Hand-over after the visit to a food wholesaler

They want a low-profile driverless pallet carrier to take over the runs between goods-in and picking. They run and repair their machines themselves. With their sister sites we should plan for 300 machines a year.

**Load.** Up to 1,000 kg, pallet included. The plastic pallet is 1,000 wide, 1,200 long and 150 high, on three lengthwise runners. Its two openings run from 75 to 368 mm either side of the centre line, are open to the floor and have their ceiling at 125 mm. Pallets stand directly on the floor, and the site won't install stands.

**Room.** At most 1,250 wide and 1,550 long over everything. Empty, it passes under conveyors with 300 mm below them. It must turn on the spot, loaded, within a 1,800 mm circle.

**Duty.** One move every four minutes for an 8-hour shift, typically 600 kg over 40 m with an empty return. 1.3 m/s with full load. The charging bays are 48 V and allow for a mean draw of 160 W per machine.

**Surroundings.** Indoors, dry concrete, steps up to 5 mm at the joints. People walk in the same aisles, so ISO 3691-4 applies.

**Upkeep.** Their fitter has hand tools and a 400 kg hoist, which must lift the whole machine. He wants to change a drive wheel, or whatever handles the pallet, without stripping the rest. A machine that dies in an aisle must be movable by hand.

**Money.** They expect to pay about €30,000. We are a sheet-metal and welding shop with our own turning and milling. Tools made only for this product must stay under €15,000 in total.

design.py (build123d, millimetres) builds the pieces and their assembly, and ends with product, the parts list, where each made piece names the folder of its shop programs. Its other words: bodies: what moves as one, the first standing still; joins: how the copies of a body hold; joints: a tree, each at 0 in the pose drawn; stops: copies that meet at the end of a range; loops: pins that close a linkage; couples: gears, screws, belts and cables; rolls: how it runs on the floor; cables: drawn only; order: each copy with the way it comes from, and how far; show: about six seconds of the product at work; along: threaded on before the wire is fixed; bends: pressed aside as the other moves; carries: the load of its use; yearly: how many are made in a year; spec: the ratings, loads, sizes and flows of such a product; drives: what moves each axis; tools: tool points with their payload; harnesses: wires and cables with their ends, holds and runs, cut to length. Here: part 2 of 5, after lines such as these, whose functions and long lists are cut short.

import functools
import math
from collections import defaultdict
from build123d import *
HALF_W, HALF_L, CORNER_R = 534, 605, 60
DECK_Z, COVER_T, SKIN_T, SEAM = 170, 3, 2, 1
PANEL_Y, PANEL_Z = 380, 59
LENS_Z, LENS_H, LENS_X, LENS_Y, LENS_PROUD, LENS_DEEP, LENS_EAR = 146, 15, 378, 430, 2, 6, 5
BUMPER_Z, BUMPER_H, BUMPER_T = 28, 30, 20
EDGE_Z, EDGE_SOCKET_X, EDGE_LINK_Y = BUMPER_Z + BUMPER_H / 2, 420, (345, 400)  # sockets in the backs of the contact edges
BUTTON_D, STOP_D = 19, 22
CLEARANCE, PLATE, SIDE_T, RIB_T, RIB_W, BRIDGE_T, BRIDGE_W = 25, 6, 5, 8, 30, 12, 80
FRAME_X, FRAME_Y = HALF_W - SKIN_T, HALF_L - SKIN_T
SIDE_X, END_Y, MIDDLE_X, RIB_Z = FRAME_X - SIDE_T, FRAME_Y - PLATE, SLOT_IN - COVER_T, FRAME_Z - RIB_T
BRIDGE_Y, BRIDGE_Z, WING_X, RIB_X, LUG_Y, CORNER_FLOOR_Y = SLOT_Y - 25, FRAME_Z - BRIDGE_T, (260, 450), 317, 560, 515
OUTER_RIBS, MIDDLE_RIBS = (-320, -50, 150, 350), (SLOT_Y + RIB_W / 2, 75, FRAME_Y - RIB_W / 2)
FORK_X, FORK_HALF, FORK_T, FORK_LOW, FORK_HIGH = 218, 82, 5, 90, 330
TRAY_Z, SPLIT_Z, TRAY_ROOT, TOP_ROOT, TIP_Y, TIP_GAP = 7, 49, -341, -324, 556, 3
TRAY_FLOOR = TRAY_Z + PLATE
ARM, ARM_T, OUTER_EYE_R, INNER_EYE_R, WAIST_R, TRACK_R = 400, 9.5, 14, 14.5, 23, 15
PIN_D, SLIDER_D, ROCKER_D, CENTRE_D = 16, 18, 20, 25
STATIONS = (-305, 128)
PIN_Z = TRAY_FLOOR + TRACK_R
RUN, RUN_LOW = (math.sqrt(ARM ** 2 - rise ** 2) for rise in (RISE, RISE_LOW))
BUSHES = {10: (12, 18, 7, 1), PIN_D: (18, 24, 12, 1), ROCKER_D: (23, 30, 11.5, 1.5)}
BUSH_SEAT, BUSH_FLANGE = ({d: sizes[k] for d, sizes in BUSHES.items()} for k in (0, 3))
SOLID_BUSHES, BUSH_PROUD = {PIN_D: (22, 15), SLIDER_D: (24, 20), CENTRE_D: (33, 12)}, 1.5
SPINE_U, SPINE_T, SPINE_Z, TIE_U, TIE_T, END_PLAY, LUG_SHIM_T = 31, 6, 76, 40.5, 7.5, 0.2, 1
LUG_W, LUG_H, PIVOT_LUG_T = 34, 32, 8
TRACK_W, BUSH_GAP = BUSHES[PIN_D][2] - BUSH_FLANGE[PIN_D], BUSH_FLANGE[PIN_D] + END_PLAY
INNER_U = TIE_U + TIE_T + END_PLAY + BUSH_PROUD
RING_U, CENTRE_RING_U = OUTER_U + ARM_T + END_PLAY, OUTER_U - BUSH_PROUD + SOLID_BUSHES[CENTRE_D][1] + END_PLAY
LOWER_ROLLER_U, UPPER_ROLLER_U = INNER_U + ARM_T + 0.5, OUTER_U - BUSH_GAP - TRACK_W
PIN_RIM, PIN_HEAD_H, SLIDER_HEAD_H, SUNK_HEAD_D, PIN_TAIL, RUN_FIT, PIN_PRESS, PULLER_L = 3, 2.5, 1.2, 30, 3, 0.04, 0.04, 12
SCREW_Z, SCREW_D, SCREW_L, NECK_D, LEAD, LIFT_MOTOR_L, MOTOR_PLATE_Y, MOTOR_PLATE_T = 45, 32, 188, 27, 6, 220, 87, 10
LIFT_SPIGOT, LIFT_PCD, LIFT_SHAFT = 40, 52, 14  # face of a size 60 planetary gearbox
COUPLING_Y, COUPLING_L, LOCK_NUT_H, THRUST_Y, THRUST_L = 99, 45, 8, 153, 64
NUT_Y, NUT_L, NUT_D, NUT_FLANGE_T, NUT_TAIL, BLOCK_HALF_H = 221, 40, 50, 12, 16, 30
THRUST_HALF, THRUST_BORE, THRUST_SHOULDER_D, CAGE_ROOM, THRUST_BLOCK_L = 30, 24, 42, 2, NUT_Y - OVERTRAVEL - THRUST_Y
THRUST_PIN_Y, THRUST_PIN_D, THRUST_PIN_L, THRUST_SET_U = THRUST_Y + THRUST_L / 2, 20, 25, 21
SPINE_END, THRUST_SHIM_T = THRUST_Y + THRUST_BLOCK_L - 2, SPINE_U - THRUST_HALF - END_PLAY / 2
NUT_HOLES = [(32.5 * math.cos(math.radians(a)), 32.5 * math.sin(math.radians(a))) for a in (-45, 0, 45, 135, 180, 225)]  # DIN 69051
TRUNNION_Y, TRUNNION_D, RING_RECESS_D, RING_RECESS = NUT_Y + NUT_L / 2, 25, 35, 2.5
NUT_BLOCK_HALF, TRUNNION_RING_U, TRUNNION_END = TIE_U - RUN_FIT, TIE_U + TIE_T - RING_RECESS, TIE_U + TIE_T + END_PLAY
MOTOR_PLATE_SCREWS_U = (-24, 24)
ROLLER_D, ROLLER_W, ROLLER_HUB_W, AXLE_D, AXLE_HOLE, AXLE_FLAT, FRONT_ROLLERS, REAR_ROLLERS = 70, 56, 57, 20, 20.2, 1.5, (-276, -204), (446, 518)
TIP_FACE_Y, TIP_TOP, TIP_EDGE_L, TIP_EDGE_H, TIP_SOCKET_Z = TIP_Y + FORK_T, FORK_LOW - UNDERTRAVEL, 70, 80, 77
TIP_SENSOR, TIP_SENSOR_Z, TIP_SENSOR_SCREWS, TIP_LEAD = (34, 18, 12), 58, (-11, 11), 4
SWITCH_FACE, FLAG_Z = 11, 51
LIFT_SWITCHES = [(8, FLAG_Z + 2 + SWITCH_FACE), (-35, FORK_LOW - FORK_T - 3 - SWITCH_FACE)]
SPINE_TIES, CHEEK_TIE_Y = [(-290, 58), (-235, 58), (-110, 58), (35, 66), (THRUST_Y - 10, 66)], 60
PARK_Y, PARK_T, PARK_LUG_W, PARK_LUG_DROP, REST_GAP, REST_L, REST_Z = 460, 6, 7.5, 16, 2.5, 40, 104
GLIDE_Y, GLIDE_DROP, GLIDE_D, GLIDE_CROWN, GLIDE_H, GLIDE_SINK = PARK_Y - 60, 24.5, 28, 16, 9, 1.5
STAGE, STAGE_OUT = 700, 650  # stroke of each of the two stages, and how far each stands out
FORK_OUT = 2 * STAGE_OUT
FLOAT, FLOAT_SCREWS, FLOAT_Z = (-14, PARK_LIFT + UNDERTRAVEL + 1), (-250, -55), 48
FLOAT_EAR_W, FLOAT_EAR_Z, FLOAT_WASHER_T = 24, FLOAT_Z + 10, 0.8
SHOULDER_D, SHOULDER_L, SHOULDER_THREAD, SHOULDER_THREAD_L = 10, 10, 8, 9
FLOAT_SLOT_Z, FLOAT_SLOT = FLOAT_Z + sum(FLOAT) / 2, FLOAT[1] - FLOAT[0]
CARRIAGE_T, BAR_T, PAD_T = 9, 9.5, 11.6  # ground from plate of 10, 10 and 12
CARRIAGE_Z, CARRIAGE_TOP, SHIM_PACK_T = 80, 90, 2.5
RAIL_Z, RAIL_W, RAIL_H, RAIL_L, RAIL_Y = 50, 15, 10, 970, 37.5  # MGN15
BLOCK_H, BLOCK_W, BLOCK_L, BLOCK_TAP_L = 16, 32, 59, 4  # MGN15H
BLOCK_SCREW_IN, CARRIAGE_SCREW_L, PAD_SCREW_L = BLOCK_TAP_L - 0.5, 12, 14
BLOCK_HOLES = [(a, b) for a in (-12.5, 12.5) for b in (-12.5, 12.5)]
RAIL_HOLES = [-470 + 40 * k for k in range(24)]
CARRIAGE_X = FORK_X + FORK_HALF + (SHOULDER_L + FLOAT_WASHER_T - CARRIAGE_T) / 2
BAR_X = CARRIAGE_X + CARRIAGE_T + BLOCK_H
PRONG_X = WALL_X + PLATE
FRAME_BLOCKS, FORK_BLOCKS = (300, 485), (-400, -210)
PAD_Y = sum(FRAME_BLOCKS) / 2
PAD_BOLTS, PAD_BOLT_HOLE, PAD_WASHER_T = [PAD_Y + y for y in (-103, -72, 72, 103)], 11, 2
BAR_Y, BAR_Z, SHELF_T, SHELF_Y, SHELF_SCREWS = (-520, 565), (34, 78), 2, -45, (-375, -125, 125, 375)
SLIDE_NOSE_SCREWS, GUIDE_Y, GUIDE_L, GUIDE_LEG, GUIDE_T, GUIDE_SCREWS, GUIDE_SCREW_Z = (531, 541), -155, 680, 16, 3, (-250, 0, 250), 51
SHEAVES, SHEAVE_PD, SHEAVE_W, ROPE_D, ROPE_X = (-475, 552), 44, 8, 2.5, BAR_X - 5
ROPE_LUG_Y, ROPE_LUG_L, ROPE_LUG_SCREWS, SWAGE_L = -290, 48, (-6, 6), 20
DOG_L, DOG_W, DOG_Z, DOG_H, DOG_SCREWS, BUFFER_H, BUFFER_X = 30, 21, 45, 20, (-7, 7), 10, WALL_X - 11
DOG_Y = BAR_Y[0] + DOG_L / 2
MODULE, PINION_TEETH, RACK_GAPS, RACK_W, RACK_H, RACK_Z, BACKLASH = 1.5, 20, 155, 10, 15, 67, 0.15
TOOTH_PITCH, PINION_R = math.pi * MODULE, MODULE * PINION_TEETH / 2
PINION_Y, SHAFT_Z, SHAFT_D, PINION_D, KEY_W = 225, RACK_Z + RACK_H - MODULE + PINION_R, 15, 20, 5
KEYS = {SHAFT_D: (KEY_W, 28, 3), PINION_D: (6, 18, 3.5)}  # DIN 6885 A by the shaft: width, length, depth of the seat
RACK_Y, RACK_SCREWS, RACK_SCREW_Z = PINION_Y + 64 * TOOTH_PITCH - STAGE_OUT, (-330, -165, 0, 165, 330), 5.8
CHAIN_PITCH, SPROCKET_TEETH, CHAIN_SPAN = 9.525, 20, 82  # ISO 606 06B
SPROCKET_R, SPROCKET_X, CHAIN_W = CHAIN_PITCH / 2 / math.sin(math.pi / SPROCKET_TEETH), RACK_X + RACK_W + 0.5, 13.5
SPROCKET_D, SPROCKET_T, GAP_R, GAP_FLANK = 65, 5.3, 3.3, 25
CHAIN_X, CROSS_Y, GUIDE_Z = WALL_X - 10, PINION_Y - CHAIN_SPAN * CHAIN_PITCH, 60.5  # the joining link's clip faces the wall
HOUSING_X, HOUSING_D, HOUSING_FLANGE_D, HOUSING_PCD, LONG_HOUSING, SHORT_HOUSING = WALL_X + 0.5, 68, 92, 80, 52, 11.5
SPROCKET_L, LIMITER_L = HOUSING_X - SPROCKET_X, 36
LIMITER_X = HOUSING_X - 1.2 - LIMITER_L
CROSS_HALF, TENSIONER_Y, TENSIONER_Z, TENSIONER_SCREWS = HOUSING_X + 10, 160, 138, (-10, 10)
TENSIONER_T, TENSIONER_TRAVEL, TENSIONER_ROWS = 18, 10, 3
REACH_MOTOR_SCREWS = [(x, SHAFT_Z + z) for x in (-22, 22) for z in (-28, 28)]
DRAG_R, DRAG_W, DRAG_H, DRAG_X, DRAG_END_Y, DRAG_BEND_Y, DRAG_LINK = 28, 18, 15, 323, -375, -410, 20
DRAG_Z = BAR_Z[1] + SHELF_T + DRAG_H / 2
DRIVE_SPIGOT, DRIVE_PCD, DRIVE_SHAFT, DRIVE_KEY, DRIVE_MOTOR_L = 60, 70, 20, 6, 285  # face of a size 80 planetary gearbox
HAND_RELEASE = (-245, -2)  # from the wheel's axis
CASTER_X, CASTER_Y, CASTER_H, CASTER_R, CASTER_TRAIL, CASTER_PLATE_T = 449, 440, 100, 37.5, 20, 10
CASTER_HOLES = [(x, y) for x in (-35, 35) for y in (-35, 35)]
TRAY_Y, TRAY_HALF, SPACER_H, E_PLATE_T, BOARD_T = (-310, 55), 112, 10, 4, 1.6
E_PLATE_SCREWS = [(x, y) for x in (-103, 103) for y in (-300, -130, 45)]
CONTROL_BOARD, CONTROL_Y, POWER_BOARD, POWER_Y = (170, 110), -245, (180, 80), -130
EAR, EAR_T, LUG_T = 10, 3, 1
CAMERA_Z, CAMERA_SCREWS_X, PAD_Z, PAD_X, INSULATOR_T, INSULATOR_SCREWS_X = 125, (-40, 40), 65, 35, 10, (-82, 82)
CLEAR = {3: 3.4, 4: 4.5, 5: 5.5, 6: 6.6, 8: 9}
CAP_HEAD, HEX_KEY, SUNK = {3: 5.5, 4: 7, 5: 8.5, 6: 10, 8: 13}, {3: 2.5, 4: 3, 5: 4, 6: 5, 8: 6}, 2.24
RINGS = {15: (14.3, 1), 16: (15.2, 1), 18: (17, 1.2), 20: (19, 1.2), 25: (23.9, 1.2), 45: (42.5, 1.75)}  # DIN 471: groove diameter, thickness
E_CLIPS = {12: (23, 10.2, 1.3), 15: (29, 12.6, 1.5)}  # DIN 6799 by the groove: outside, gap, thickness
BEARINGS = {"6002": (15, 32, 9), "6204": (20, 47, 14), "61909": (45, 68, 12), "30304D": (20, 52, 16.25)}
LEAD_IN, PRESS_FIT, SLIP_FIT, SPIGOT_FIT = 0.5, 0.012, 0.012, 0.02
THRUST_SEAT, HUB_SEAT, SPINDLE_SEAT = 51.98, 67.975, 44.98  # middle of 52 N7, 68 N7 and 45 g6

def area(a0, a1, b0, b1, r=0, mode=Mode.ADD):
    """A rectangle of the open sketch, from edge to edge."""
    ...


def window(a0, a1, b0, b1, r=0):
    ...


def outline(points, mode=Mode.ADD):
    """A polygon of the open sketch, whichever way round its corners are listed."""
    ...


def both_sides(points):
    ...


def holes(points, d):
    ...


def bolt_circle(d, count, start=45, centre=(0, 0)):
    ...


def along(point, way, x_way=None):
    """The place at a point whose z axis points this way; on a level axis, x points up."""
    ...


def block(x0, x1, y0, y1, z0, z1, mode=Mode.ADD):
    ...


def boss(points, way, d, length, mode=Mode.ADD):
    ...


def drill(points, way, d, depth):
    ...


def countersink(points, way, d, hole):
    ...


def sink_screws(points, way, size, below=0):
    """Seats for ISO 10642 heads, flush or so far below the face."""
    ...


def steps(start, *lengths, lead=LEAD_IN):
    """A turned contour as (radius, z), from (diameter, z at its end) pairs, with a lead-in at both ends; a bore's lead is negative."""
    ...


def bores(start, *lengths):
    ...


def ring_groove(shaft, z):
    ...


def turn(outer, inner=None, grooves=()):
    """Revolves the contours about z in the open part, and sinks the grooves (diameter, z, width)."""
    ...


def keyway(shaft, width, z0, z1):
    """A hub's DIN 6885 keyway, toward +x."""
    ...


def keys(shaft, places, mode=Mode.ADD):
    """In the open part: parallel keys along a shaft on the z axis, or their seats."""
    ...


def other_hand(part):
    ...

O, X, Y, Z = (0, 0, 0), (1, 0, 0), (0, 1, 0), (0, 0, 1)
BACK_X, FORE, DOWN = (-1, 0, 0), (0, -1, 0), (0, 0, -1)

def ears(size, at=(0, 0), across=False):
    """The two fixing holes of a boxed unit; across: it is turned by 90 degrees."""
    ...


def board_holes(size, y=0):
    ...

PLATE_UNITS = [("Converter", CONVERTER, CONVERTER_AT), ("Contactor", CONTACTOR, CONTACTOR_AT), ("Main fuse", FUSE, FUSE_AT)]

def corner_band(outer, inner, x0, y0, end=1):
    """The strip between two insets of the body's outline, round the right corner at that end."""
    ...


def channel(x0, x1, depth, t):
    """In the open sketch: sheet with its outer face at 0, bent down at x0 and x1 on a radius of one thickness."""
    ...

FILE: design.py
# ================================================================ Reach
FLANGE_Z = PRONG_X - HOUSING_X
PINION_BEARING_D, PINION_BEARING_W = BEARINGS["6204"][1:]
# The turning inner rings are pressed; the standing outer rings slide in their seats
PINION_HOUSING = (steps(0, (HOUSING_D, FLANGE_Z), (HOUSING_FLANGE_D, SHORT_HOUSING), (58, LONG_HOUSING)),
                  bores(0, (PINION_BEARING_D + SLIP_FIT, PINION_BEARING_W), (41, LONG_HOUSING - PINION_BEARING_W - END_PLAY), (PINION_BEARING_D + SLIP_FIT, LONG_HOUSING)))
SHAFT_HOUSING = steps(0, (HOUSING_D, FLANGE_Z), (HOUSING_FLANGE_D, SHORT_HOUSING)), bores(0, (32 + SLIP_FIT, 9), (28, SHORT_HOUSING))
PINION_SHAFT_L, SPACER_L = SPROCKET_L + LONG_HOUSING + PIN_TAIL, LONG_HOUSING - 2 * PINION_BEARING_W
PINION_SHAFT = steps(-RACK_W, (2 * (PINION_R + MODULE), 0), (PINION_D + PRESS_FIT, PINION_SHAFT_L)), None, [ring_groove(PINION_D, SPROCKET_L + LONG_HOUSING)]
BEARING_SPACER = steps(0, (27, SPACER_L)), bores(0, (PINION_D + 0.3, SPACER_L))
TEETH_Z = CHAIN_X - SPROCKET_X - SPROCKET_T / 2
SPROCKET = steps(0, (40, TEETH_Z), (SPROCKET_D, TEETH_Z + SPROCKET_T), (40, SPROCKET_L - 1.5), (27, SPROCKET_L)), bores(0, (PINION_D + RUN_FIT, SPROCKET_L))
SHEAVE = (steps(0, (SHEAVE_PD + 4, SHEAVE_W)), bores(0, (BUSH_SEAT[SHOULDER_D], SHEAVE_W - BUSH_FLANGE[SHOULDER_D] - END_PLAY), (18, SHEAVE_W)),
          [(SHEAVE_PD - ROPE_D, SHEAVE_W / 2 - 1.5, 3)])
CROSS_GAP = 0.3  # from the middle of the gearbox to each half of the cross shaft
CROSS_SHAFT = (steps(CROSS_GAP, (SHAFT_D - SLIP_FIT, HOUSING_X - 0.5), (SHAFT_D + PRESS_FIT, CROSS_HALF)), None,
               [(12, LIMITER_X - 1.35, 1.35), ring_groove(SHAFT_D, HOUSING_X - RINGS[SHAFT_D][1] - 0.1)])
CROSS_KEYS = (18, LIMITER_X + LIMITER_L / 2)


def make_pinion_housing():
    with BuildPart() as p:
        turn(*PINION_HOUSING)
        drill([(x, y, 0) for x, y in bolt_circle(HOUSING_PCD, 4)], Z, CLEAR[5], SHORT_HOUSING)
    return p.part


def make_shaft_housing():
    with BuildPart() as p:
        turn(*SHAFT_HOUSING)
        drill([(x, y, 0) for x, y in bolt_circle(HOUSING_PCD, 4)], Z, CLEAR[5], SHORT_HOUSING)
    return p.part


def make_cross_shaft():
    """One half: it plugs into the gearbox's hollow shaft from its own side."""
    with BuildPart() as p:
        turn(*CROSS_SHAFT)
        keys(SHAFT_D, CROSS_KEYS, Mode.SUBTRACT)
    return p.part


def make_bearing_spacer():
    with BuildPart() as p:
        turn(*BEARING_SPACER)
    return p.part


def gap_flank(s):
    """One flank of the tooth gap on the x axis, from the roller's seat to beyond the tip."""
    a, b = math.sin(math.radians(GAP_FLANK)), math.cos(math.radians(GAP_FLANK))
    return [(SPROCKET_R - GAP_R * a + run * b, s * (GAP_R * b + run * a)) for run in (0, 5)]


def sprocket_gaps(z):
    """In the open part: the ISO 606 tooth gaps of a plate wheel that starts at z."""
    with BuildSketch(mode=Mode.PRIVATE) as gap:
        with BuildLine():  # straight flanks
            Polyline(*gap_flank(1), *gap_flank(-1)[::-1])
            ThreePointArc(gap_flank(-1)[0], (SPROCKET_R - GAP_R, 0), gap_flank(1)[0])
        make_face()
    with BuildSketch(Plane.XY.offset(z), mode=Mode.PRIVATE) as gaps:
        with PolarLocations(0, SPROCKET_TEETH):
            add(gap.sketch)
    extrude(gaps.sketch, amount=SPROCKET_T, dir=Z, mode=Mode.SUBTRACT)


def make_sprocket():
    with BuildPart() as p:
        turn(*SPROCKET)
        sprocket_gaps(TEETH_Z)
        keyway(PINION_D, KEYS[PINION_D][0], 0, SPROCKET_L)
    return p.part


def make_pinion_shaft():
    pressure = math.radians(20)
    base, root, tip = PINION_R * math.cos(pressure), PINION_R - 1.25 * MODULE, PINION_R + MODULE + 0.2

    def flank(r, s):
        roll = math.acos(min(base / r, 1))
        a = (TOOTH_PITCH / 2 + BACKLASH) / (2 * PINION_R) + math.tan(roll) - roll - math.tan(pressure) + pressure
        return r * math.cos(a), s * r * math.sin(a)

    with BuildSketch(mode=Mode.PRIVATE) as gap:
        with BuildLine():
            for s in (-1, 1):
                ThreePointArc(flank(base, s), flank(PINION_R, s), flank(tip, s))
            Polyline(flank(base, -1), flank(root, -1), flank(root, 1), flank(base, 1))
            Line(flank(tip, -1), flank(tip, 1))
        make_face()
    with BuildPart() as p:
        turn(*PINION_SHAFT)
        with BuildSketch():
            with PolarLocations(0, PINION_TEETH, 180 / PINION_TEETH):
                add(gap.sketch)
        extrude(amount=RACK_W, dir=DOWN, mode=Mode.SUBTRACT)
        keys(PINION_D, [SPROCKET_L / 2], Mode.SUBTRACT)
    return p.part


def make_rack():
    slope, half = math.tan(math.radians(20)), TOOTH_PITCH / 4
    with BuildPart() as p:
        with BuildSketch(Plane.YZ):
            Rectangle(round(RACK_GAPS * TOOTH_PITCH) + 2, RACK_H, align=(Align.CENTER, Align.MIN))
            with GridLocations(TOOTH_PITCH, 1, RACK_GAPS, 1):
                outline(both_sides([(half - 1.25 * MODULE * slope, RACK_H - 2.25 * MODULE), (half + MODULE * slope, RACK_H)]), Mode.SUBTRACT)
            holes([(y, RACK_SCREW_Z) for y in RACK_SCREWS], CLEAR[4])
        extrude(amount=RACK_W)
        sink_screws([(RACK_W, y, RACK_SCREW_Z) for y in RACK_SCREWS], BACK_X, 4)
    return p.part


def make_slide_bar():
    """The intermediate member: a rail on each face, the rack above the outer one, and a sheave at each end."""
    with BuildPart() as p:
        with BuildSketch(Plane.YZ):
            area(*BAR_Y, *BAR_Z, 4)
            holes([(RAIL_Y + s * y, RAIL_Z) for s in (-1, 1) for y in RAIL_HOLES], 3)
            holes([(RACK_Y + y, RACK_Z + RACK_SCREW_Z) for y in RACK_SCREWS], 4)
            holes([(DOG_Y + y, DOG_Z) for y in DOG_SCREWS], 5)
            holes([(y, RAIL_Z) for y in SHEAVES], SHOULDER_THREAD)
            holes([(y, RAIL_Z) for y in SLIDE_NOSE_SCREWS], 4)
            holes([(FLOAT_SCREWS[0] + STAGE, 66)], 7)  # at full reach, a key passes through this to the fork's front shoulder screw
        extrude(amount=BAR_T / 2, both=True)
        drill([(0, SHELF_Y + y, BAR_Z[1]) for y in SHELF_SCREWS], DOWN, 3, 10)
    return p.part


def make_slide_nose():
    """Butts on the bar's end, shields rail and sheave, and leads the slide past the pallet's runner."""
    start, inner, clear = RAIL_Y + RAIL_L / 2 + 1, -BAR_T - SHEAVE_W - 1, SHEAVES[1] + SHEAVE_PD / 2 + 5
    with BuildPart() as p:
        with BuildSketch() as plan:
            outline([(0, start), (RAIL_H, start), (RAIL_H, BAR_Y[1] - 3), (inner + 8, FRAME_Y), (inner, FRAME_Y), (inner, clear), (-BAR_T, clear),
                     (-BAR_T, BAR_Y[1] + 0.2), (0, BAR_Y[1] + 0.2)])
            fillet(plan.vertices().group_by(Axis.Y)[-1], 4)
        extrude(amount=RAIL_W / 2, both=True)
        drill([(0, y, 0) for y in SLIDE_NOSE_SCREWS], X, CLEAR[4], RAIL_H)
        sink_screws([(RAIL_H, y, 0) for y in SLIDE_NOSE_SCREWS], BACK_X, 4)
    return p.part


def make_chain_shelf():
    """The drag chain's lower strand lies on it."""
    hole = 4.1  # wide enough to leave a land under the countersink
    with BuildPart() as p:
        with BuildSketch():
            area(RIB_X - BAR_X - BAR_T / 2, BAR_T / 2 - 0.2, SHELF_SCREWS[0] - 15, SHELF_SCREWS[-1] + 15, 2)
            holes([(0, y) for y in SHELF_SCREWS], hole)
        extrude(amount=SHELF_T)
        countersink([(0, y, SHELF_T) for y in SHELF_SCREWS], DOWN, SUNK * 3, hole)
    return p.part


GUIDE_SECTION = [(0, 0), (-GUIDE_LEG, 0), (-GUIDE_LEG, -GUIDE_T), (-GUIDE_T, -GUIDE_T), (-GUIDE_T, -GUIDE_LEG), (0, -GUIDE_LEG)]


def make_chain_guide():
    """An angle under the roller chain's lower strand, which keeps it off the stop dog when it is slack."""
    with BuildPart() as p:
        with BuildSketch(Plane.XZ):
            outline(GUIDE_SECTION)
        extrude(amount=GUIDE_L / 2, both=True)
        drill([(0, y, GUIDE_SCREW_Z - GUIDE_Z) for y in GUIDE_SCREWS], BACK_X, CLEAR[6], GUIDE_T)
    return p.part


def make_stop_dog():
    with BuildPart() as p:
        block(0, DOG_W, -DOG_L / 2, DOG_L / 2, -DOG_H / 2, DOG_H / 2)
        drill([(0, y, 0) for y in DOG_SCREWS], X, CLEAR[5], DOG_W)
        sink_screws([(DOG_W, y, 0) for y in DOG_SCREWS], BACK_X, 5)
    return p.part


def make_block_pad():
    """Holds both fixed blocks in one ground plane. Shim packs under its ends aim the slide along the welded wall, and its four screws,
    which have 1.5 of play each way in the wall, clamp it at the height where the rack has its backlash."""
    block_screws, half = [(y + a - PAD_Y, b) for y in FRAME_BLOCKS for a, b in BLOCK_HOLES], FRAME_BLOCKS[1] + 25 - PAD_Y
    with BuildPart() as p:
        with BuildSketch(Plane.YZ):
            area(-half, half, -19, 19, 3)
            window(-48, 48, -30, -10, 8)  # for the rope anchor
            holes(block_screws, CLEAR[3])
            holes([(y - PAD_Y, 0) for y in PAD_BOLTS], 8)
        extrude(amount=-PAD_T)
        sink_screws([(0, y, z) for y, z in block_screws], BACK_X, 3, PAD_T + BLOCK_SCREW_IN - PAD_SCREW_L)
    return p.part


def make_rope_sheave():
    with BuildPart() as p:
        turn(*SHEAVE)
    return p.part


ROPE_HIGH = RAIL_Z + SHEAVE_PD / 2
DRAG_FOOT_Y = DRAG_END_Y - DRAG_LINK / 2


def make_right_carriage():
    """Rides on the slide's inner rail; the fork floats in its two upright slots. It hangs no lower than the frame."""
    block_screws = [(y + a, RAIL_Z + b) for y in FORK_BLOCKS for a, b in BLOCK_HOLES]
    lug_screws = [(ROPE_LUG_Y + y, ROPE_HIGH) for y in ROPE_LUG_SCREWS]
    with BuildPart() as p:
        with BuildSketch(Plane.YZ):
            front, rear = FORK_BLOCKS[0] - 25, FLOAT_SCREWS[1] + 18
            outline([(front, CLEARANCE), (rear, CLEARANCE), (rear, CARRIAGE_TOP), (-270, CARRIAGE_TOP), (-305, CARRIAGE_Z), (-320, 58),
                     (-350, 58), (-368, CARRIAGE_Z), (front, CARRIAGE_Z)])
            with Locations(*[(y, FLOAT_SLOT_Z) for y in FLOAT_SCREWS]):
                SlotCenterToCenter(FLOAT_SLOT, SHOULDER_D + 0.1, rotation=90, mode=Mode.SUBTRACT)
            holes(block_screws, CLEAR[3])
            holes(lug_screws, CLEAR[4])
        extrude(amount=CARRIAGE_T)
        sink_screws([(0, y, z) for y, z in block_screws], X, 3, CARRIAGE_T + BLOCK_SCREW_IN - CARRIAGE_SCREW_L)
        sink_screws([(0, y, z) for y, z in lug_screws], X, 4)
        drill([(CARRIAGE_T / 2, DRAG_FOOT_Y, CARRIAGE_Z)], DOWN, 4, 11)
    return p.part


def make_left_carriage():
    return other_hand(make_right_carriage())


def make_rope_lug():
    with BuildPart() as p:
        with BuildSketch():
            area(CARRIAGE_X + CARRIAGE_T - ROPE_X, 4, -ROPE_LUG_L / 2, ROPE_LUG_L / 2)
        extrude(amount=RIB_T / 2, both=True)
        for s in (-1, 1):
            drill([(0, s * ROPE_LUG_L / 2, 0)], (0, -s, 0), 4, 12)
        drill([(4, y, 0) for y in ROPE_LUG_SCREWS], BACK_X, 4, BLOCK_H)
    return p.part


def make_chain_tensioner():
    """A shoe on the roller chain's upper strand, close to the sprocket: set 30 down by its slots and the wall's rows of holes, it takes up 8 of chain."""
    sole = SHAFT_Z + SPROCKET_R + 4.2 - TENSIONER_Z
    with BuildPart() as p:
        with BuildSketch(Plane.YZ):
            area(-20, 20, sole, TENSIONER_TRAVEL + 7, 10)
            with Locations(*[(y, TENSIONER_TRAVEL / 2) for y in TENSIONER_SCREWS]):
                SlotCenterToCenter(TENSIONER_TRAVEL, CLEAR[5], rotation=90, mode=Mode.SUBTRACT)
        extrude(amount=TENSIONER_T / 2, both=True)
    return p.part


# ================================================================ Forks
TRAY_SCREWS = [(u, MOTOR_PLATE_Y + MOTOR_PLATE_T / 2) for u in MOTOR_PLATE_SCREWS_U]


def make_fork_tray():
    with BuildPart() as p:
        with BuildSketch():
            area(-FORK_HALF, FORK_HALF, TRAY_ROOT, TIP_Y)
            for first, last in (FRONT_ROLLERS, REAR_ROLLERS):
                window(-ROLLER_W / 2 - 2, ROLLER_W / 2 + 2, first - 31, last + 31, 3)
            holes(TRAY_SCREWS, CLEAR[6])
        extrude(amount=PLATE)
        sink_screws([(u, y, 0) for u, y in TRAY_SCREWS], Z, 6)
    return p.part


def make_tray_wall():
    with BuildPart() as p:
        with BuildSketch(Plane.YZ):
            area(TRAY_ROOT, TIP_Y, TRAY_FLOOR, SPLIT_Z)
            for y in FLOAT_SCREWS:
                area(y - FLOAT_EAR_W / 2, y + FLOAT_EAR_W / 2, PIN_Z, FLOAT_EAR_Z, 5)
            SlotCenterPoint((THRUST_PIN_Y, SPINE_Z), (THRUST_PIN_Y, SCREW_Z), THRUST_PIN_D + 2, mode=Mode.SUBTRACT)  # reamer and puller reach the spines through this notch
            holes([(y, PIN_Z) for y in STATIONS], PIN_D)
            holes([(y, FLOAT_Z) for y in FLOAT_SCREWS], SHOULDER_THREAD)
            holes([(y, ROLLER_D / 2) for y in FRONT_ROLLERS + REAR_ROLLERS], AXLE_D + 1)  # the axles go in through these
        extrude(amount=FORK_T / 2, both=True)
    return p.part


def make_fork_top():
    with BuildPart() as p:
        with BuildSketch(Plane.XZ.offset(TIP_GAP - TIP_Y)):
            channel(-FORK_HALF, FORK_HALF, TIP_TOP - SPLIT_Z, FORK_T)
        extrude(amount=TIP_Y - TIP_GAP - TOP_ROOT)
        for y in FLOAT_SCREWS:  # notches for the tray walls' ears
            block(-FORK_HALF, FORK_HALF, y - FLOAT_EAR_W / 2 - 2, y + FLOAT_EAR_W / 2 + 2, -FORK_LOW, FLOAT_EAR_Z + 1 - TIP_TOP, Mode.SUBTRACT)
        drill([(-FORK_HALF, y, -FORK_T - TRACK_R) for y in STATIONS], X, PIN_D, 2 * FORK_HALF)
        drill([(-FORK_HALF, GLIDE_Y, -GLIDE_DROP)], X, 4, 2 * FORK_HALF)
    return p.part


FORK_GLIDE = ([(GLIDE_D / 2 - LEAD_IN, 0), (GLIDE_D / 2, LEAD_IN), (GLIDE_D / 2, 4), (GLIDE_CROWN / 2, GLIDE_H)],)


def make_fork_glide():
    """Stands below, ahead of and further out than the park lug: its cone centres the fork top in the slot, so that no steel meets a cover."""
    with BuildPart() as p:
        turn(*FORK_GLIDE)
        drill([O], Z, CLEAR[4], GLIDE_H)
        sink_screws([(0, 0, GLIDE_H)], DOWN, 4, GLIDE_SINK)
    return p.part


def make_park_lug():
    """The parked fork hangs by it on a rest of the frame."""
    with BuildPart() as p:
        with BuildSketch():
            outline([(x, y) for y, x in both_sides([(28, 0), (28, 2), (12, PARK_LUG_W)])])
        extrude(amount=PARK_T)
    return p.part


def axle_holes(pair):
    """The axles bear on the tops of these D-holes, whose flats face each other and keep them from turning."""
    for y, way in zip(pair, (1, -1)):
        with BuildSketch(mode=Mode.PRIVATE) as hole:
            with Locations((y, (ROLLER_D + AXLE_D - AXLE_HOLE) / 2)):
                Circle(AXLE_HOLE / 2)
            window(y + way * (AXLE_HOLE / 2 - AXLE_FLAT), y + way * AXLE_HOLE, 0, ROLLER_D)
        yield hole.sketch


def make_right_spine():
    """Carries the front rollers, and takes the screw's thrust on a pin in a closed hole; its whole length leads it into the tray."""
    with BuildPart() as p:
        with BuildSketch(Plane.YZ):
            area(TOP_ROOT, SPINE_END, TRAY_FLOOR, SPINE_Z)
            outline([(-211, SPINE_Z), (-194, 52), (-140, 52), (-123, SPINE_Z)], Mode.SUBTRACT)
            add(list(axle_holes(FRONT_ROLLERS)), mode=Mode.SUBTRACT)
            holes([(THRUST_PIN_Y, SCREW_Z)], THRUST_PIN_D)
            holes(LIFT_SWITCHES, 3)
            holes(SPINE_TIES, 7)
        extrude(amount=SPINE_T)
    return p.part


def make_left_spine():
    return other_hand(make_right_spine())


def make_roller_cheek():
    with BuildPart() as p:
        with BuildSketch(Plane.YZ):
            area(-70, 70, TRAY_FLOOR, SPINE_Z)
            add(list(axle_holes([y - sum(REAR_ROLLERS) / 2 for y in REAR_ROLLERS])), mode=Mode.SUBTRACT)
            holes([(s * CHEEK_TIE_Y, SPINE_TIES[-1][1]) for s in (-1, 1)], 7)
        extrude(amount=FORK_T)
    return p.part


def make_pivot_lug():
    with BuildPart() as p:
        with BuildSketch(Plane.YZ) as side:
            area(-LUG_W / 2, LUG_W / 2, -TRACK_R, LUG_H - TRACK_R)
            fillet(side.vertices().group_by(Axis.Y)[-1], 8)
            holes([(0, 0)], PIN_D)
        extrude(amount=PIVOT_LUG_T / 2, both=True)
        drill([O], Z, 4, LUG_H)
    return p.part


def scissor_arm(eye, bores_along):
    """In the open part: an arm, deepest at its middle, with bores at its front end, middle and rear end."""
    lean = math.asin((WAIST_R - eye) / (ARM / 2))
    a, b = math.sin(lean), math.cos(lean)
    with BuildSketch(Plane.YZ, mode=Mode.PRIVATE) as side:
        with BuildLine():
            for s in (-1, 1):
                ThreePointArc((-WAIST_R * a, s * WAIST_R * b), (0, s * WAIST_R), (WAIST_R * a, s * WAIST_R * b))
                ThreePointArc((s * (ARM / 2 + eye * a), eye * b), (s * (ARM / 2 + eye), 0), (s * (ARM / 2 + eye * a), -eye * b))
                for t in (-1, 1):
                    Line((s * WAIST_R * a, t * WAIST_R * b), (s * (ARM / 2 + eye * a), t * eye * b))
        make_face()
        for y, d in zip((-ARM / 2, 0, ARM / 2), bores_along):
            holes([(y, 0)], d)
    extrude(side.sketch, amount=ARM_T / 2, both=True)


def make_outer_arm():
    with BuildPart() as p:
        scissor_arm(OUTER_EYE_R, (SOLID_BUSHES[PIN_D][0], SOLID_BUSHES[CENTRE_D][0], PIN_D))
    return p.part


def make_inner_arm():
    with BuildPart() as p:
        scissor_arm(INNER_EYE_R, (BUSH_SEAT[PIN_D], CENTRE_D, SOLID_BUSHES[SLIDER_D][0]))
        countersink([(-ARM_T / 2, 0, 0)], X, SUNK_HEAD_D, CENTRE_D)
    return p.part


def pin_shank(d, seat, grip):
    """From the end of a press seat of that length, over its lead-in, to the tip."""
    return [((d + PIN_PRESS) / 2, seat - 1), ((d - RUN_FIT) / 2, seat)] * bool(seat) + steps(0, (d - RUN_FIT, grip + PIN_TAIL))[2:]


def headed_pin(d, head_h, grip, seat=0):
    head = steps(-head_h, (d + 2 * PIN_RIM, 0), (d + (PIN_PRESS if seat else -RUN_FIT), grip))[:-2]
    return head + pin_shank(d, seat, grip), None, [ring_groove(d, grip)]


# Slider and centre pins carry the thrust: they are pressed into tie bar and inner arm, so that they stand square in their bushes
SLIDER_PIN = headed_pin(SLIDER_D, SLIDER_HEAD_H, LOWER_ROLLER_U + TRACK_W + END_PLAY - TIE_U, TIE_T)
ROLLER_PIN = headed_pin(PIN_D, PIN_HEAD_H, RING_U - UPPER_ROLLER_U + END_PLAY)
CENTRE_PIN = ([(SUNK_HEAD_D / 2 - 0.7, 0), (SUNK_HEAD_D / 2 - 0.5, 0.2), (SUNK_HEAD_D / 2 - 0.5, 0.5), ((CENTRE_D + PIN_PRESS) / 2, (SUNK_HEAD_D - CENTRE_D - PIN_PRESS) / 2)]
              + pin_shank(CENTRE_D, ARM_T, CENTRE_RING_U - INNER_U), None, [ring_groove(CENTRE_D, CENTRE_RING_U - INNER_U)])
PIVOT_PIN = (steps(0, (PIN_D - RUN_FIT, 32)),)
THRUST_PIN = (steps(0, (THRUST_PIN_D - RUN_FIT, THRUST_PIN_L)),)
TRACK_ROLLER = steps(0, (2 * TRACK_R - RUN_FIT, TRACK_W)), bores(0, (BUSH_SEAT[PIN_D], TRACK_W))

FOOT_BUSH_END = INNER_U - BUSH_PROUD + SOLID_BUSHES[SLIDER_D][1]
FOOT_ROLLER = TRACK_ROLLER[0], bores(0, (SOLID_BUSHES[SLIDER_D][0] + 2 * RUN_FIT, FOOT_BUSH_END + END_PLAY / 2 - LOWER_ROLLER_U), (SLIDER_D + 0.5, TRACK_W))
AXLE_HALF, AXLE_GROOVE = SPINE_U + SPINE_T - 1, E_CLIPS[15][2] + 0.05
ROLLER_AXLE = steps(-AXLE_HALF, (AXLE_D - RUN_FIT, AXLE_HALF)), None, [(15, z, AXLE_GROOVE) for z in (ROLLER_HUB_W / 2 + 0.1, -ROLLER_HUB_W / 2 - 0.1 - AXLE_GROOVE)]


def make_pivot_pin():
    """A sliding fit, held by a set screw and drawn out by the thread in its end."""
    with BuildPart() as p:
        turn(*PIVOT_PIN)
        drill([O], Z, 6, PULLER_L)
    return p.part


def make_thrust_pin():
    """Goes through a spine into the thrust block; it is held by a set screw and drawn out by the thread in its end."""
    with BuildPart() as p:
        turn(*THRUST_PIN)
        drill([O], Z, 6, PULLER_L)
    return p.part


def make_slider_pin():
    with BuildPart() as p:
        turn(*SLIDER_PIN)
    return p.part


def make_roller_pin():
    with BuildPart() as p:
        turn(*ROLLER_PIN)
    return p.part


def make_centre_pin():
    with BuildPart() as p:
        turn(*CENTRE_PIN)
    return p.part


def make_track_roller():
    with BuildPart() as p:
        turn(*TRACK_ROLLER)
    return p.part


def make_foot_roller():
    """Runs on the end of the inner arm's long bush; its lip lies between that bush and the circlip."""
    with BuildPart() as p:
        turn(*FOOT_ROLLER)
    return p.part


def make_roller_axle():
    with BuildPart() as p:
        turn(*ROLLER_AXLE)
        block(AXLE_D / 2 - AXLE_FLAT, AXLE_D, -AXLE_D, AXLE_D, -AXLE_HALF, AXLE_HALF, Mode.SUBTRACT)
    return p.part


SLIDER_PINS = [y + RUN for y in STATIONS]


def make_right_tie_bar():
    """Joins both stations to a trunnion of the nut block; the edge of its flag reaches the top switch 1 past the working height."""
    front, rear, top, flag = SLIDER_PINS[0] - 18, SLIDER_PINS[1] + 20, PIN_Z + 18, LIFT_SWITCHES[0][0] + 1
    with BuildPart() as p:
        with BuildSketch(Plane.YZ):
            outline([(front, TRAY_FLOOR + 1.5), (rear, TRAY_FLOOR + 1.5), (rear, top), (NUT_Y + 110, top), (NUT_Y + NUT_L + 15, 66), (THRUST_PIN_Y - 12, 66),
                     (THRUST_PIN_Y - 70, top), (flag + 22, top), (flag + 16, FLAG_Z), (flag, FLAG_Z), (flag - 1, top), (front, top)])
            holes([(y, PIN_Z) for y in SLIDER_PINS], SLIDER_D)
            holes([(TRUNNION_Y, SCREW_Z)], TRUNNION_D)
            holes([(THRUST_PIN_Y, SCREW_Z)], THRUST_PIN_D + 1)  # the thrust pin goes in through this
        extrude(amount=TIE_T)
        drill([(TIE_T, TRUNNION_Y, SCREW_Z)], BACK_X, RING_RECESS_D, RING_RECESS)
    return p.part


def make_left_tie_bar():
    return other_hand(make_right_tie_bar())


NUT_BLOCK_CORNER = [(NUT_BLOCK_HALF, BLOCK_HALF_H - 10), (NUT_BLOCK_HALF - 13, BLOCK_HALF_H)]
TRUNNION_GROOVE = ring_groove(TRUNNION_D, TRUNNION_RING_U)


def make_nut_block():
    """Its z axis is the screw's, and its y axis points up. It rocks on two trunnions level with the screw, so that the ball nut takes no tilt."""
    with BuildPart(mode=Mode.PRIVATE) as trunnion:
        turn(steps(NUT_D / 2 + 5, (TRUNNION_D - RUN_FIT, TRUNNION_END)), None, [TRUNNION_GROOVE])
    with BuildPart() as p:
        with BuildSketch():
            outline(both_sides([(NUT_BLOCK_HALF, -BLOCK_HALF_H), *NUT_BLOCK_CORNER]))
            holes([(0, 0)], NUT_D)
        extrude(amount=NUT_L)
        with Locations(*[along((0, 0, NUT_L / 2), way) for way in (X, BACK_X)]):
            add(trunnion.part)
        countersink([(0, 0, NUT_L)], DOWN, NUT_D + 2 * LEAD_IN, NUT_D)
        drill([(x, y, NUT_L) for x, y in NUT_HOLES], DOWN, 8, 17)
    return p.part


THRUST_SEAT_DEPTHS = [BEARINGS["30304D"][2] + sunk for sunk in (THRUST_BLOCK_L - THRUST_L, 0)]


def make_thrust_block():
    """Holds two tapered roller bearings back to back. It hangs between the spines on two pins level with the screw, so that the screw points wherever its nut runs."""
    with BuildPart() as p:
        block(-THRUST_HALF, THRUST_HALF, -THRUST_HALF, THRUST_HALF, 0, THRUST_BLOCK_L)
        drill([O], Z, THRUST_BORE, THRUST_BLOCK_L)
        for mouth, way, depth in zip(((0, 0, THRUST_BLOCK_L), O), (DOWN, Z), THRUST_SEAT_DEPTHS):
            drill([mouth], way, THRUST_SHOULDER_D, depth + CAGE_ROOM)
            drill([mouth], way, THRUST_SEAT, depth)
            countersink([mouth], way, THRUST_SEAT + 2 * LEAD_IN, THRUST_SEAT)
        drill([(-THRUST_HALF, 0, THRUST_L / 2)], X, THRUST_PIN_D, 2 * THRUST_HALF)
        drill([(s * THRUST_SET_U, 0, THRUST_L / 2) for s in (-1, 1)], Y, 8, THRUST_HALF)
    return p.part


def make_motor_plate():
    with BuildPart() as p:
        with BuildSketch():
            area(-THRUST_HALF, THRUST_HALF, TRAY_FLOOR - SCREW_Z, SPINE_Z - SCREW_Z, 2)
            holes([(0, 0)], LIFT_SPIGOT + 0.2)
            holes(bolt_circle(LIFT_PCD, 4), CLEAR[5])
        extrude(amount=MOTOR_PLATE_T)
        drill([(u, TRAY_FLOOR - SCREW_Z, MOTOR_PLATE_T / 2) for u in MOTOR_PLATE_SCREWS_U], Y, 6, 10)
    return p.part


def make_fork_tip():
    """Closes the tray, and backs the tip edge over the whole end of the lowered fork."""
    with BuildPart() as p:
        with BuildSketch(Plane.XZ):
            area(-FORK_HALF, FORK_HALF, TRAY_Z, TIP_TOP, 3)
            holes([(u, TIP_SENSOR_Z) for u in TIP_SENSOR_SCREWS], 4)
            SlotCenterPoint((0, TIP_TOP), (0, TIP_SENSOR_Z + TIP_LEAD), 10, mode=Mode.SUBTRACT)  # for the sensor's lead and the edge's plug
        extrude(amount=FORK_T)
    return p.part


# ================================================================ Electrics
def make_electronics_plate():
    with BuildPart() as p:
        with BuildSketch():
            area(-TRAY_HALF, TRAY_HALF, *TRAY_Y, 6)
            holes(E_PLATE_SCREWS, CLEAR[3])
            holes(board_holes(CONTROL_BOARD, CONTROL_Y) + board_holes(POWER_BOARD, POWER_Y), 3)
            holes([hole for _, size, at in PLATE_UNITS for hole in ears(size, at)], 4)
        extrude(amount=-E_PLATE_T)
    return p.part


def bare_board(size):
    with BuildPart() as p:
        with BuildSketch():
            Rectangle(*size)
            holes(board_holes(size), 3.2)
        extrude(amount=BOARD_T)
    return p.part


def make_control_board():
    return bare_board(CONTROL_BOARD)


def make_power_board():
    return bare_board(POWER_BOARD)


PAD_SCREWS = (-18, 18)


def make_pad_insulator():
    with BuildPart() as p:
        with BuildSketch(Plane.XZ):
            RectangleRounded(190, 54, 5)
            holes([(x, 0) for x in INSULATOR_SCREWS_X], 5)
            holes([(s * PAD_X + x, 0) for s in (-1, 1) for x in PAD_SCREWS], CLEAR[5])
            for s in (-1, 1):
                window(s * PAD_X - 8, s * PAD_X + 8, -8, 40, 3)  # for the cable lug
        extrude(amount=INSULATOR_T)
    return p.part


def make_charging_pad():
    with BuildPart() as p:
        with BuildSketch(Plane.XZ):
            RectangleRounded(54, 28, 4)
            holes([(x, 0) for x in (0, *PAD_SCREWS)], 5)
        extrude(amount=END_Y - HALF_L)
    return p.part


# ================================================================ Bought parts, modelled to their outer sizes
def make_screw(standard, d, length):
    head_top = {"ISO4762": d, "ISO7380": 0.55 * d, "ISO10642": 0, "ISO4026": 0}[standard]
    head = {"ISO4762": [(d / 2, 0), (CAP_HEAD[d] / 2, 0), (CAP_HEAD[d] / 2, 0.9 * d), (CAP_HEAD[d] * 0.45, d)],
            "ISO7380": [(d / 2, 0), (0.9 * d, 0), (0.9 * d, 0.15 * d), (0.7 * d, 0.4 * d), (0.4 * d, 0.55 * d)],
            "ISO10642": [(d / 2, (1 - SUNK) * d / 2), (SUNK * d / 2, 0)], "ISO4026": [(d / 2, 0)]}[standard]
    with BuildPart() as p:
        turn([(d / 2 - 0.4, -length), (d / 2, 0.4 - length)] + head)
        with BuildSketch(Plane.XY.offset(head_top)):
            RegularPolygon(HEX_KEY[d] / 2 if standard == "ISO4762" else 0.28 * d, 6, major_radius=False)
        extrude(amount=-0.45 * d, mode=Mode.SUBTRACT)
    return p.part


def make_shoulder_screw(length):
    with BuildPart() as p:
        turn(steps(-SHOULDER_THREAD_L, (SHOULDER_THREAD, 0), (SHOULDER_D - SLIP_FIT, length), (16, length + 3)))
        with BuildSketch(Plane.XY.offset(length + 3)):
            RegularPolygon(2.5, 6, major_radius=False)
        extrude(amount=-4, mode=Mode.SUBTRACT)
    return p.part


def make_sleeve(bore, outside, length):
    with BuildPart() as p:
        boss([O], Z, outside, length)
        drill([O], Z, bore, length)
    return p.part


def make_bearing_ring(number, inner):
    bore, outside, width = BEARINGS[number]
    race = bore + 0.32 * (outside - bore)
    return make_sleeve(bore, race, width) if inner else make_sleeve(race + 0.1, outside, width)


def make_taper_ring(inner):
    """The cone or the cup of a 30304D; the cone's wide end is at z = 0."""
    bore, outside, width = BEARINGS["30304D"]
    with BuildPart() as p:
        if inner:
            turn([(24, 0), (18, 15)], [(bore / 2, 0), (bore / 2, 15)])
        else:
            turn([(outside / 2, width - 12), (outside / 2, width)], [(22.35, width - 12), (17.55, width)])
    return p.part


def make_bush(d):  # drawn as pressed into its reamed seat, without its oversize
    seat, flange_d, length, flange = BUSHES[d]
    with BuildPart() as p:
        boss([O], Z, seat, length - flange)
        boss([O], DOWN, flange_d, flange)
        drill([(0, 0, -flange)], Z, d + RUN_FIT, length)
    return p.part


def make_solid_bush(d):  # drawn as pressed into its seat, without its oversize
    return make_sleeve(d + RUN_FIT, *SOLID_BUSHES[d])


def make_retaining_ring(shaft):
    groove, t = RINGS[shaft]
    with BuildPart() as p:
        with BuildSketch():
            Circle(shaft / 2 + 2.2)
            holes([(0, 0)], groove)
            window(0, shaft, -1, 1)
        extrude(amount=t)
    return p.part


def make_e_clip(groove):
    outside, gap, t = E_CLIPS[groove]
    with BuildPart() as p:
        with BuildSketch():
            Circle(outside / 2)
            holes([(0, 0)], groove)
            window(0, outside, -gap / 2, gap / 2)
        extrude(amount=t)
    return p.part


def make_shim_pack():
    with BuildPart() as p:  # its leaves are drawn as one
        with BuildSketch():
            RectangleRounded(35, 30, 2)
            SlotCenterPoint((-20, 0), (0, 0), CLEAR[8], mode=Mode.SUBTRACT)
        extrude(amount=SHIM_PACK_T)
    return p.part


def make_key(shaft):
    with BuildPart() as p:
        keys(shaft, [0])
    return p.part


def make_buffer():
    with BuildPart() as p:
        turn(steps(-6, (4, 0), (14, BUFFER_H), lead=1))
    return p.part


def make_rope_terminal(stud):
    with BuildPart() as p:
        turn(steps(-stud, (4, 0), (6, SWAGE_L)))
    return p.part


def make_standoff():
    with BuildPart() as p:
        with BuildSketch():
            RegularPolygon(2.75, 6, major_radius=False)
        extrude(amount=SPACER_H)
        boss([O], DOWN, 3, 5)
        drill([(0, 0, SPACER_H)], DOWN, 3, 8)
    return p.part


def make_hex_nut(d, flats, height):
    with BuildPart() as p:
        with BuildSketch():
            RegularPolygon(flats / 2, 6, major_radius=False)
            holes([(0, 0)], d)
        extrude(amount=height)
    return p.part


def servo_body(frame, y0, y1, x=0):
    """In the open part: a square servo from its flange at y0 to its encoder cap at y1, further forward."""
    for start, end, size, corner in ((y0, y0 - 12, frame, 4), (y0 - 12, y1 + 65, frame - 2, 10), (y1 + 65, y1 + 28, frame, 8), (y1 + 28, y1, frame - 3, 8)):
        with BuildSketch(Plane.XZ.offset(-start), mode=Mode.PRIVATE) as section:
            area(x - size / 2, x + size / 2, -size / 2, size / 2)
            chamfer(section.vertices(), corner)
        extrude(section.sketch, amount=start - end)


SOCKET_H = 4


def make_wheel_gearmotor(s):
    """A right-angle unit: the output and the brake's release lever face outward, and the motor points forward."""
    out = (s, 0, 0)
    with BuildPart() as p:
        block(0, -s * 80, -42, 42, -40, 40)
        chamfer(p.edges().filter_by(Axis.X).group_by(Axis.Y)[-1], 10)
        boss([(-s * 41, -42, 0)], FORE, 76, 60)
        servo_body(80, -102, -DRIVE_MOTOR_L, -s * 41)
        for x, d, length in ((-2, 14, 8), (0, 6, 45), (45, 14, 14)):  # the lever is drawn at rest, as one with the motor
            boss([(s * x, *HAND_RELEASE)], out, d, length)
        boss([O], out, DRIVE_SPIGOT - SPIGOT_FIT, 3)
        drill([(-s * 30, 0, 0)], out, DRIVE_SHAFT + 0.1, 33)
        drill([(-s * 30, 0, 0)], out, 30.1, 10.1)
        drill([(0, y, z) for y, z in bolt_circle(DRIVE_PCD, 4)], (-s, 0, 0), 6, 14)
        sockets("Right wheel gearmotor" if s > 0 else "Left wheel gearmotor")
    return p.part


def make_wheel_gearmotor_shaft():
    with BuildPart() as p:
        turn(steps(-29.9, (30, -20), (DRIVE_SHAFT - 0.02, 43)))
        block(0, DRIVE_SHAFT / 2 + 2.5, -DRIVE_KEY / 2, DRIVE_KEY / 2, 14, 41)
    return p.part


def make_lift_gearmotor():
    with BuildPart() as p:
        boss([O], FORE, 60, 70)
        servo_body(60, -70, -LIFT_MOTOR_L)
        boss([O], Y, LIFT_SPIGOT, 3)
        drill([(0, -20, 0)], Y, LIFT_SHAFT + 0.1, 23)
        drill([(x, 0, z) for x, z in bolt_circle(LIFT_PCD, 4)], FORE, 5, 10)
        sockets("Lift gearmotor")
    return p.part


def make_lift_gearmotor_shaft():
    with BuildPart() as p:
        turn(steps(-19.9, (LIFT_SHAFT, 35)))
        block(0, LIFT_SHAFT / 2 + 2, -KEY_W / 2, KEY_W / 2, 14, 34)
    return p.part


REACH_MOTOR_L, REACH_BOX_W = 175, 64


def make_reach_gearmotor():
    """Built with its motor toward -y and its mounting face toward +y."""
    face = END_Y + CROSS_Y
    with BuildPart() as p:
        block(-REACH_BOX_W / 2, REACH_BOX_W / 2, -48, face, -40, 40)
        chamfer(p.edges().filter_by(Axis.X), 4)
        servo_body(60, -48, -REACH_MOTOR_L)
        drill([(-REACH_BOX_W / 2, 0, 0)], X, 28.1, REACH_BOX_W)
        drill([(-5.1, 0, 0)], X, 40.1, 10.2)
        drill([(x, face, z - SHAFT_Z) for x, z in REACH_MOTOR_SCREWS], FORE, 6, 14)
        sockets("Reach gearmotor")
    return p.part


def make_reach_gearmotor_sleeve():
    with BuildPart() as p:
        Cylinder(14, REACH_BOX_W + 4)
        Cylinder(20, 10)
        Cylinder(SHAFT_D / 2 + 0.005, REACH_BOX_W + 4, mode=Mode.SUBTRACT)  # middle of H7
        for s in (-1, 1):
            countersink([(0, 0, s * (REACH_BOX_W / 2 + 2))], (0, 0, -s), SHAFT_D + 2, SHAFT_D)
        keyway(SHAFT_D, KEY_W, -REACH_BOX_W, REACH_BOX_W)
    return p.part


LOCK_THREAD_Z, LOCK_THREAD_L = -THRUST_L - LOCK_NUT_H, LOCK_NUT_H + 2


def make_ball_screw():
    """z = 0 is the shoulder that bears on the rear tapered bearing."""
    with BuildPart() as p:
        turn(steps(LOCK_THREAD_Z - 22, (LIFT_SHAFT, LOCK_THREAD_Z), (20, LOCK_THREAD_Z + LOCK_THREAD_L), (20 + PRESS_FIT, 0), (NECK_D, 3), (SCREW_D, SCREW_L)))
        block(0, LIFT_SHAFT / 2 + 2, -KEY_W / 2, KEY_W / 2, LOCK_THREAD_Z - 21, LOCK_THREAD_Z - 1)  # its key, drawn as one with it
    return p.part


def make_ball_nut():
    with BuildPart() as p:
        boss([O], Z, NUT_D - RUN_FIT, NUT_L + NUT_FLANGE_T + NUT_TAIL)
        with BuildSketch(Plane.XY.offset(NUT_L)):
            Circle(40)
            Rectangle(80, 62, mode=Mode.INTERSECT)
            holes(NUT_HOLES, CLEAR[8])
        extrude(amount=NUT_FLANGE_T)
        drill([O], Z, SCREW_D + 0.1, NUT_L + NUT_FLANGE_T + NUT_TAIL)
    return p.part


def make_coupling():
    with BuildPart() as p:  # both hubs and the slider between them are drawn as one piece
        turn(steps(0, (40, 19), (36, COUPLING_L - 19), (40, COUPLING_L)), bores(0, (LIFT_SHAFT, COUPLING_L)))
        keyway(LIFT_SHAFT, KEY_W, 0, COUPLING_L)
    return p.part


def make_load_roller():
    with BuildPart() as p:
        turn(steps(-ROLLER_W / 2, (ROLLER_D, ROLLER_W / 2), lead=2), bores(-ROLLER_W / 2, (47, -26), (28.1, 26), (47, ROLLER_W / 2)))
    return p.part


def make_rail():
    with BuildPart() as p:
        with BuildSketch(Plane.XZ):
            area(0, RAIL_H, -RAIL_W / 2, RAIL_W / 2)
            holes([(7, -RAIL_W / 2), (7, RAIL_W / 2)], 3)
        extrude(amount=RAIL_L / 2, both=True)
        drill([(0, y, 0) for y in RAIL_HOLES], X, 3.5, RAIL_H)
        drill([(RAIL_SEAT, y, 0) for y in RAIL_HOLES], X, 6, RAIL_H)
    return p.part


RAIL_SEAT = 5.5


def make_rail_block():
    with BuildPart() as p:
        with BuildSketch(Plane.XZ):
            area(4, BLOCK_H, -BLOCK_W / 2, BLOCK_W / 2)
            window(0, RAIL_H + 0.05, -RAIL_W / 2 - 0.05, RAIL_W / 2 + 0.05)
            with Locations((7, -RAIL_W / 2), (7, RAIL_W / 2)):
                Circle(1.45)
        extrude(amount=BLOCK_L / 2, both=True)
        drill([(BLOCK_H, a, b) for a, b in BLOCK_HOLES], BACK_X, 3, BLOCK_TAP_L)
    return p.part


def make_torque_limiter():
    """Adjusting nut, disc springs, and the plate wheel between two friction rings."""
    teeth = CHAIN_X - LIMITER_X - SPROCKET_T / 2
    with BuildPart() as p:  # drawn as one piece
        turn(steps(0, (38, 10), (50, teeth), (SPROCKET_D, teeth + SPROCKET_T), (50, LIMITER_L)), bores(0, (SHAFT_D + 0.01, LIMITER_L)))
        sprocket_gaps(teeth)
        keyway(SHAFT_D, KEY_W, 0, LIMITER_L)
    return p.part


def make_roller_chain():
    half = CHAIN_SPAN * CHAIN_PITCH / 2
    wrap = [math.radians(360 * k / SPROCKET_TEETH) for k in range(SPROCKET_TEETH // 2)]
    rollers = ([(k * CHAIN_PITCH - half, SPROCKET_R) for k in range(CHAIN_SPAN)]
               + [(half + SPROCKET_R * math.sin(a), SPROCKET_R * math.cos(a)) for a in wrap])
    with BuildPart() as p:
        with BuildSketch(Plane.YZ.offset(2.9), Plane.YZ.offset(-CHAIN_W / 2)):  # link plates and pin ends as two bands
            SlotCenterToCenter(2 * half, 2 * SPROCKET_R + 8.2)
            SlotCenterToCenter(2 * half, 2 * SPROCKET_R - 8.2, mode=Mode.SUBTRACT)
        extrude(amount=CHAIN_W / 2 - 2.9)
        boss([(-2.9, s * y, s * z) for s in (-1, 1) for y, z in rollers], X, 6.35, 5.8)
    return p.part


def make_drag_chain():
    """Built about the middle of its bend."""
    bend = DRAG_BEND_Y + STAGE_OUT
    lower, upper = DRAG_END_Y - DRAG_LINK + FORK_OUT - bend, OUTER_RIBS[3] - DRAG_LINK / 2 - bend
    with BuildPart() as p:
        for wall, mode in ((0, Mode.ADD), (2, Mode.SUBTRACT)):
            with BuildSketch(Plane.YZ):
                half = DRAG_H / 2 - wall
                Circle(DRAG_R + half)
                holes([(0, 0)], 2 * (DRAG_R - half))
                window(0, lower, -2 * DRAG_R, 2 * DRAG_R)
                area(0, lower, -DRAG_R - half, -DRAG_R + half)
                area(0, upper, DRAG_R - half, DRAG_R + half)
            extrude(amount=DRAG_W / 2 - wall, both=True, mode=mode)
        with Locations(*[(0, y, -DRAG_R) for y in range(DRAG_LINK, int(lower) - 10, DRAG_LINK)],
                       *[(0, y, DRAG_R) for y in range(DRAG_LINK, int(upper) - 10, DRAG_LINK)],
                       *[Rot(a, 0, 0) * Pos(0, 0, DRAG_R) for a in range(10, 180, 40)]):
            Box(DRAG_W - 4, DRAG_LINK / 2, DRAG_H + 3, mode=Mode.SUBTRACT)
    return p.part


def make_chain_bracket(fixed):
    """An end link that grips the wires: the fixed one hangs under a rib, the other has a foot on the carriage."""
    top, foot = RIB_Z - DRAG_Z - 2 * DRAG_R, -DRAG_H / 2
    with BuildPart() as p:
        block(-DRAG_W / 2, DRAG_W / 2, -DRAG_LINK / 2, DRAG_LINK / 2, foot, top if fixed else -foot)
        drill([(0, DRAG_LINK / 2, 0)], FORE, 8, DRAG_LINK)
        if fixed:
            drill([(2, 0, top)], DOWN, 4, 9)
        else:
            block(CARRIAGE_X + 0.5 - DRAG_X, -DRAG_W / 2, -DRAG_LINK / 2, DRAG_LINK / 2, foot, foot + EAR_T)
            drill([(CARRIAGE_X + CARRIAGE_T / 2 - DRAG_X, 0, foot)], Z, CLEAR[4], EAR_T)
    return p.part


def make_caster_top():
    with BuildPart() as p:
        with BuildSketch(Plane.XY.offset(CASTER_H)):
            RectangleRounded(92, 92, 10)
            holes(CASTER_HOLES, 8)
        extrude(amount=-10)
        boss([(0, 0, CASTER_H - 10)], DOWN, 50, 8)
    return p.part


def make_caster_fork():
    with BuildPart() as p:
        with BuildSketch(Plane.YZ):
            outline([(-25, 79), (CASTER_TRAIL - 13, CASTER_R - 12), (CASTER_TRAIL + 13, CASTER_R - 12), (CASTER_TRAIL + 13, 79)])
        extrude(amount=7, both=True)
        boss([(0, 0, 78)], Z, 76, CASTER_H - 88.1)
        drill([(0, 0, CASTER_H)], DOWN, 50.1, 18.1)
        drill([(-7, CASTER_TRAIL, CASTER_R)], X, 15.1, 14)
    return p.part


def make_caster_wheel():
    with BuildPart() as p:
        turn(steps(-34, (2 * CASTER_R, -7.2), (15, 7.2), (2 * CASTER_R, 34), lead=2))
        for s in (-1, 1):
            drill([(0, 0, s * 34)], (0, 0, -s), 50, 3)
    return p.part


def edge_socket(point, way):
    """In the open part: a JST PH socket, sunk in the back of a contact edge."""
    with Locations(along(point, way)):
        Box(5, 6.4, 5, align=(Align.CENTER, Align.CENTER, Align.MIN), mode=Mode.SUBTRACT)


def make_bumper_edge(x0, through):
    """through: its circuit goes on, by a second socket, to the side band."""
    with BuildPart() as p:
        with BuildSketch():
            add(corner_band(-BUMPER_T, 0, x0, PANEL_Y + SEAM))
        extrude(amount=BUMPER_H / 2, both=True)
        fillet([e for e in p.edges().filter_by(Plane.XY) if all(v.X > HALF_W + 1 or v.Y > HALF_L + 1 for v in e.vertices())], 12)
        edge_socket((EDGE_SOCKET_X, HALF_L, 0), Y)
        if through:
            edge_socket((HALF_W, EDGE_LINK_Y[1], 0), X)
    return p.part


def make_side_band():
    with BuildPart() as p:
        block(FRAME_X, FRAME_X + BUMPER_T, -PANEL_Y, PANEL_Y, -BUMPER_H / 2, BUMPER_H / 2)
        fillet(p.edges().filter_by(Axis.Y).group_by(Axis.X)[-1], 12)
        edge_socket((FRAME_X, EDGE_LINK_Y[0], 0), X)
    return p.part


def make_led_strip():
    with BuildPart() as p:
        with BuildSketch():
            add(corner_band(LENS_DEEP, LENS_DEEP + 3, LENS_X, LENS_Y))
        extrude(amount=5, both=True)
    return p.part


BUTTON_L = 30


def make_button(head_d=23, height=4):
    with BuildPart() as p:
        turn(steps(-BUTTON_L, (16, -14), (BUTTON_D, 0), (head_d, height - 1), (head_d - 5, height)))
    return p.part


def make_stop_button():
    with BuildPart() as p:
        turn(steps(-BUTTON_L, (20, -14), (STOP_D, 0), (30, 4), (20, 9))[:-2] + [(10, 9), (19, 9), (19, 15), (16, 19), (8, 21)])
    return p.part
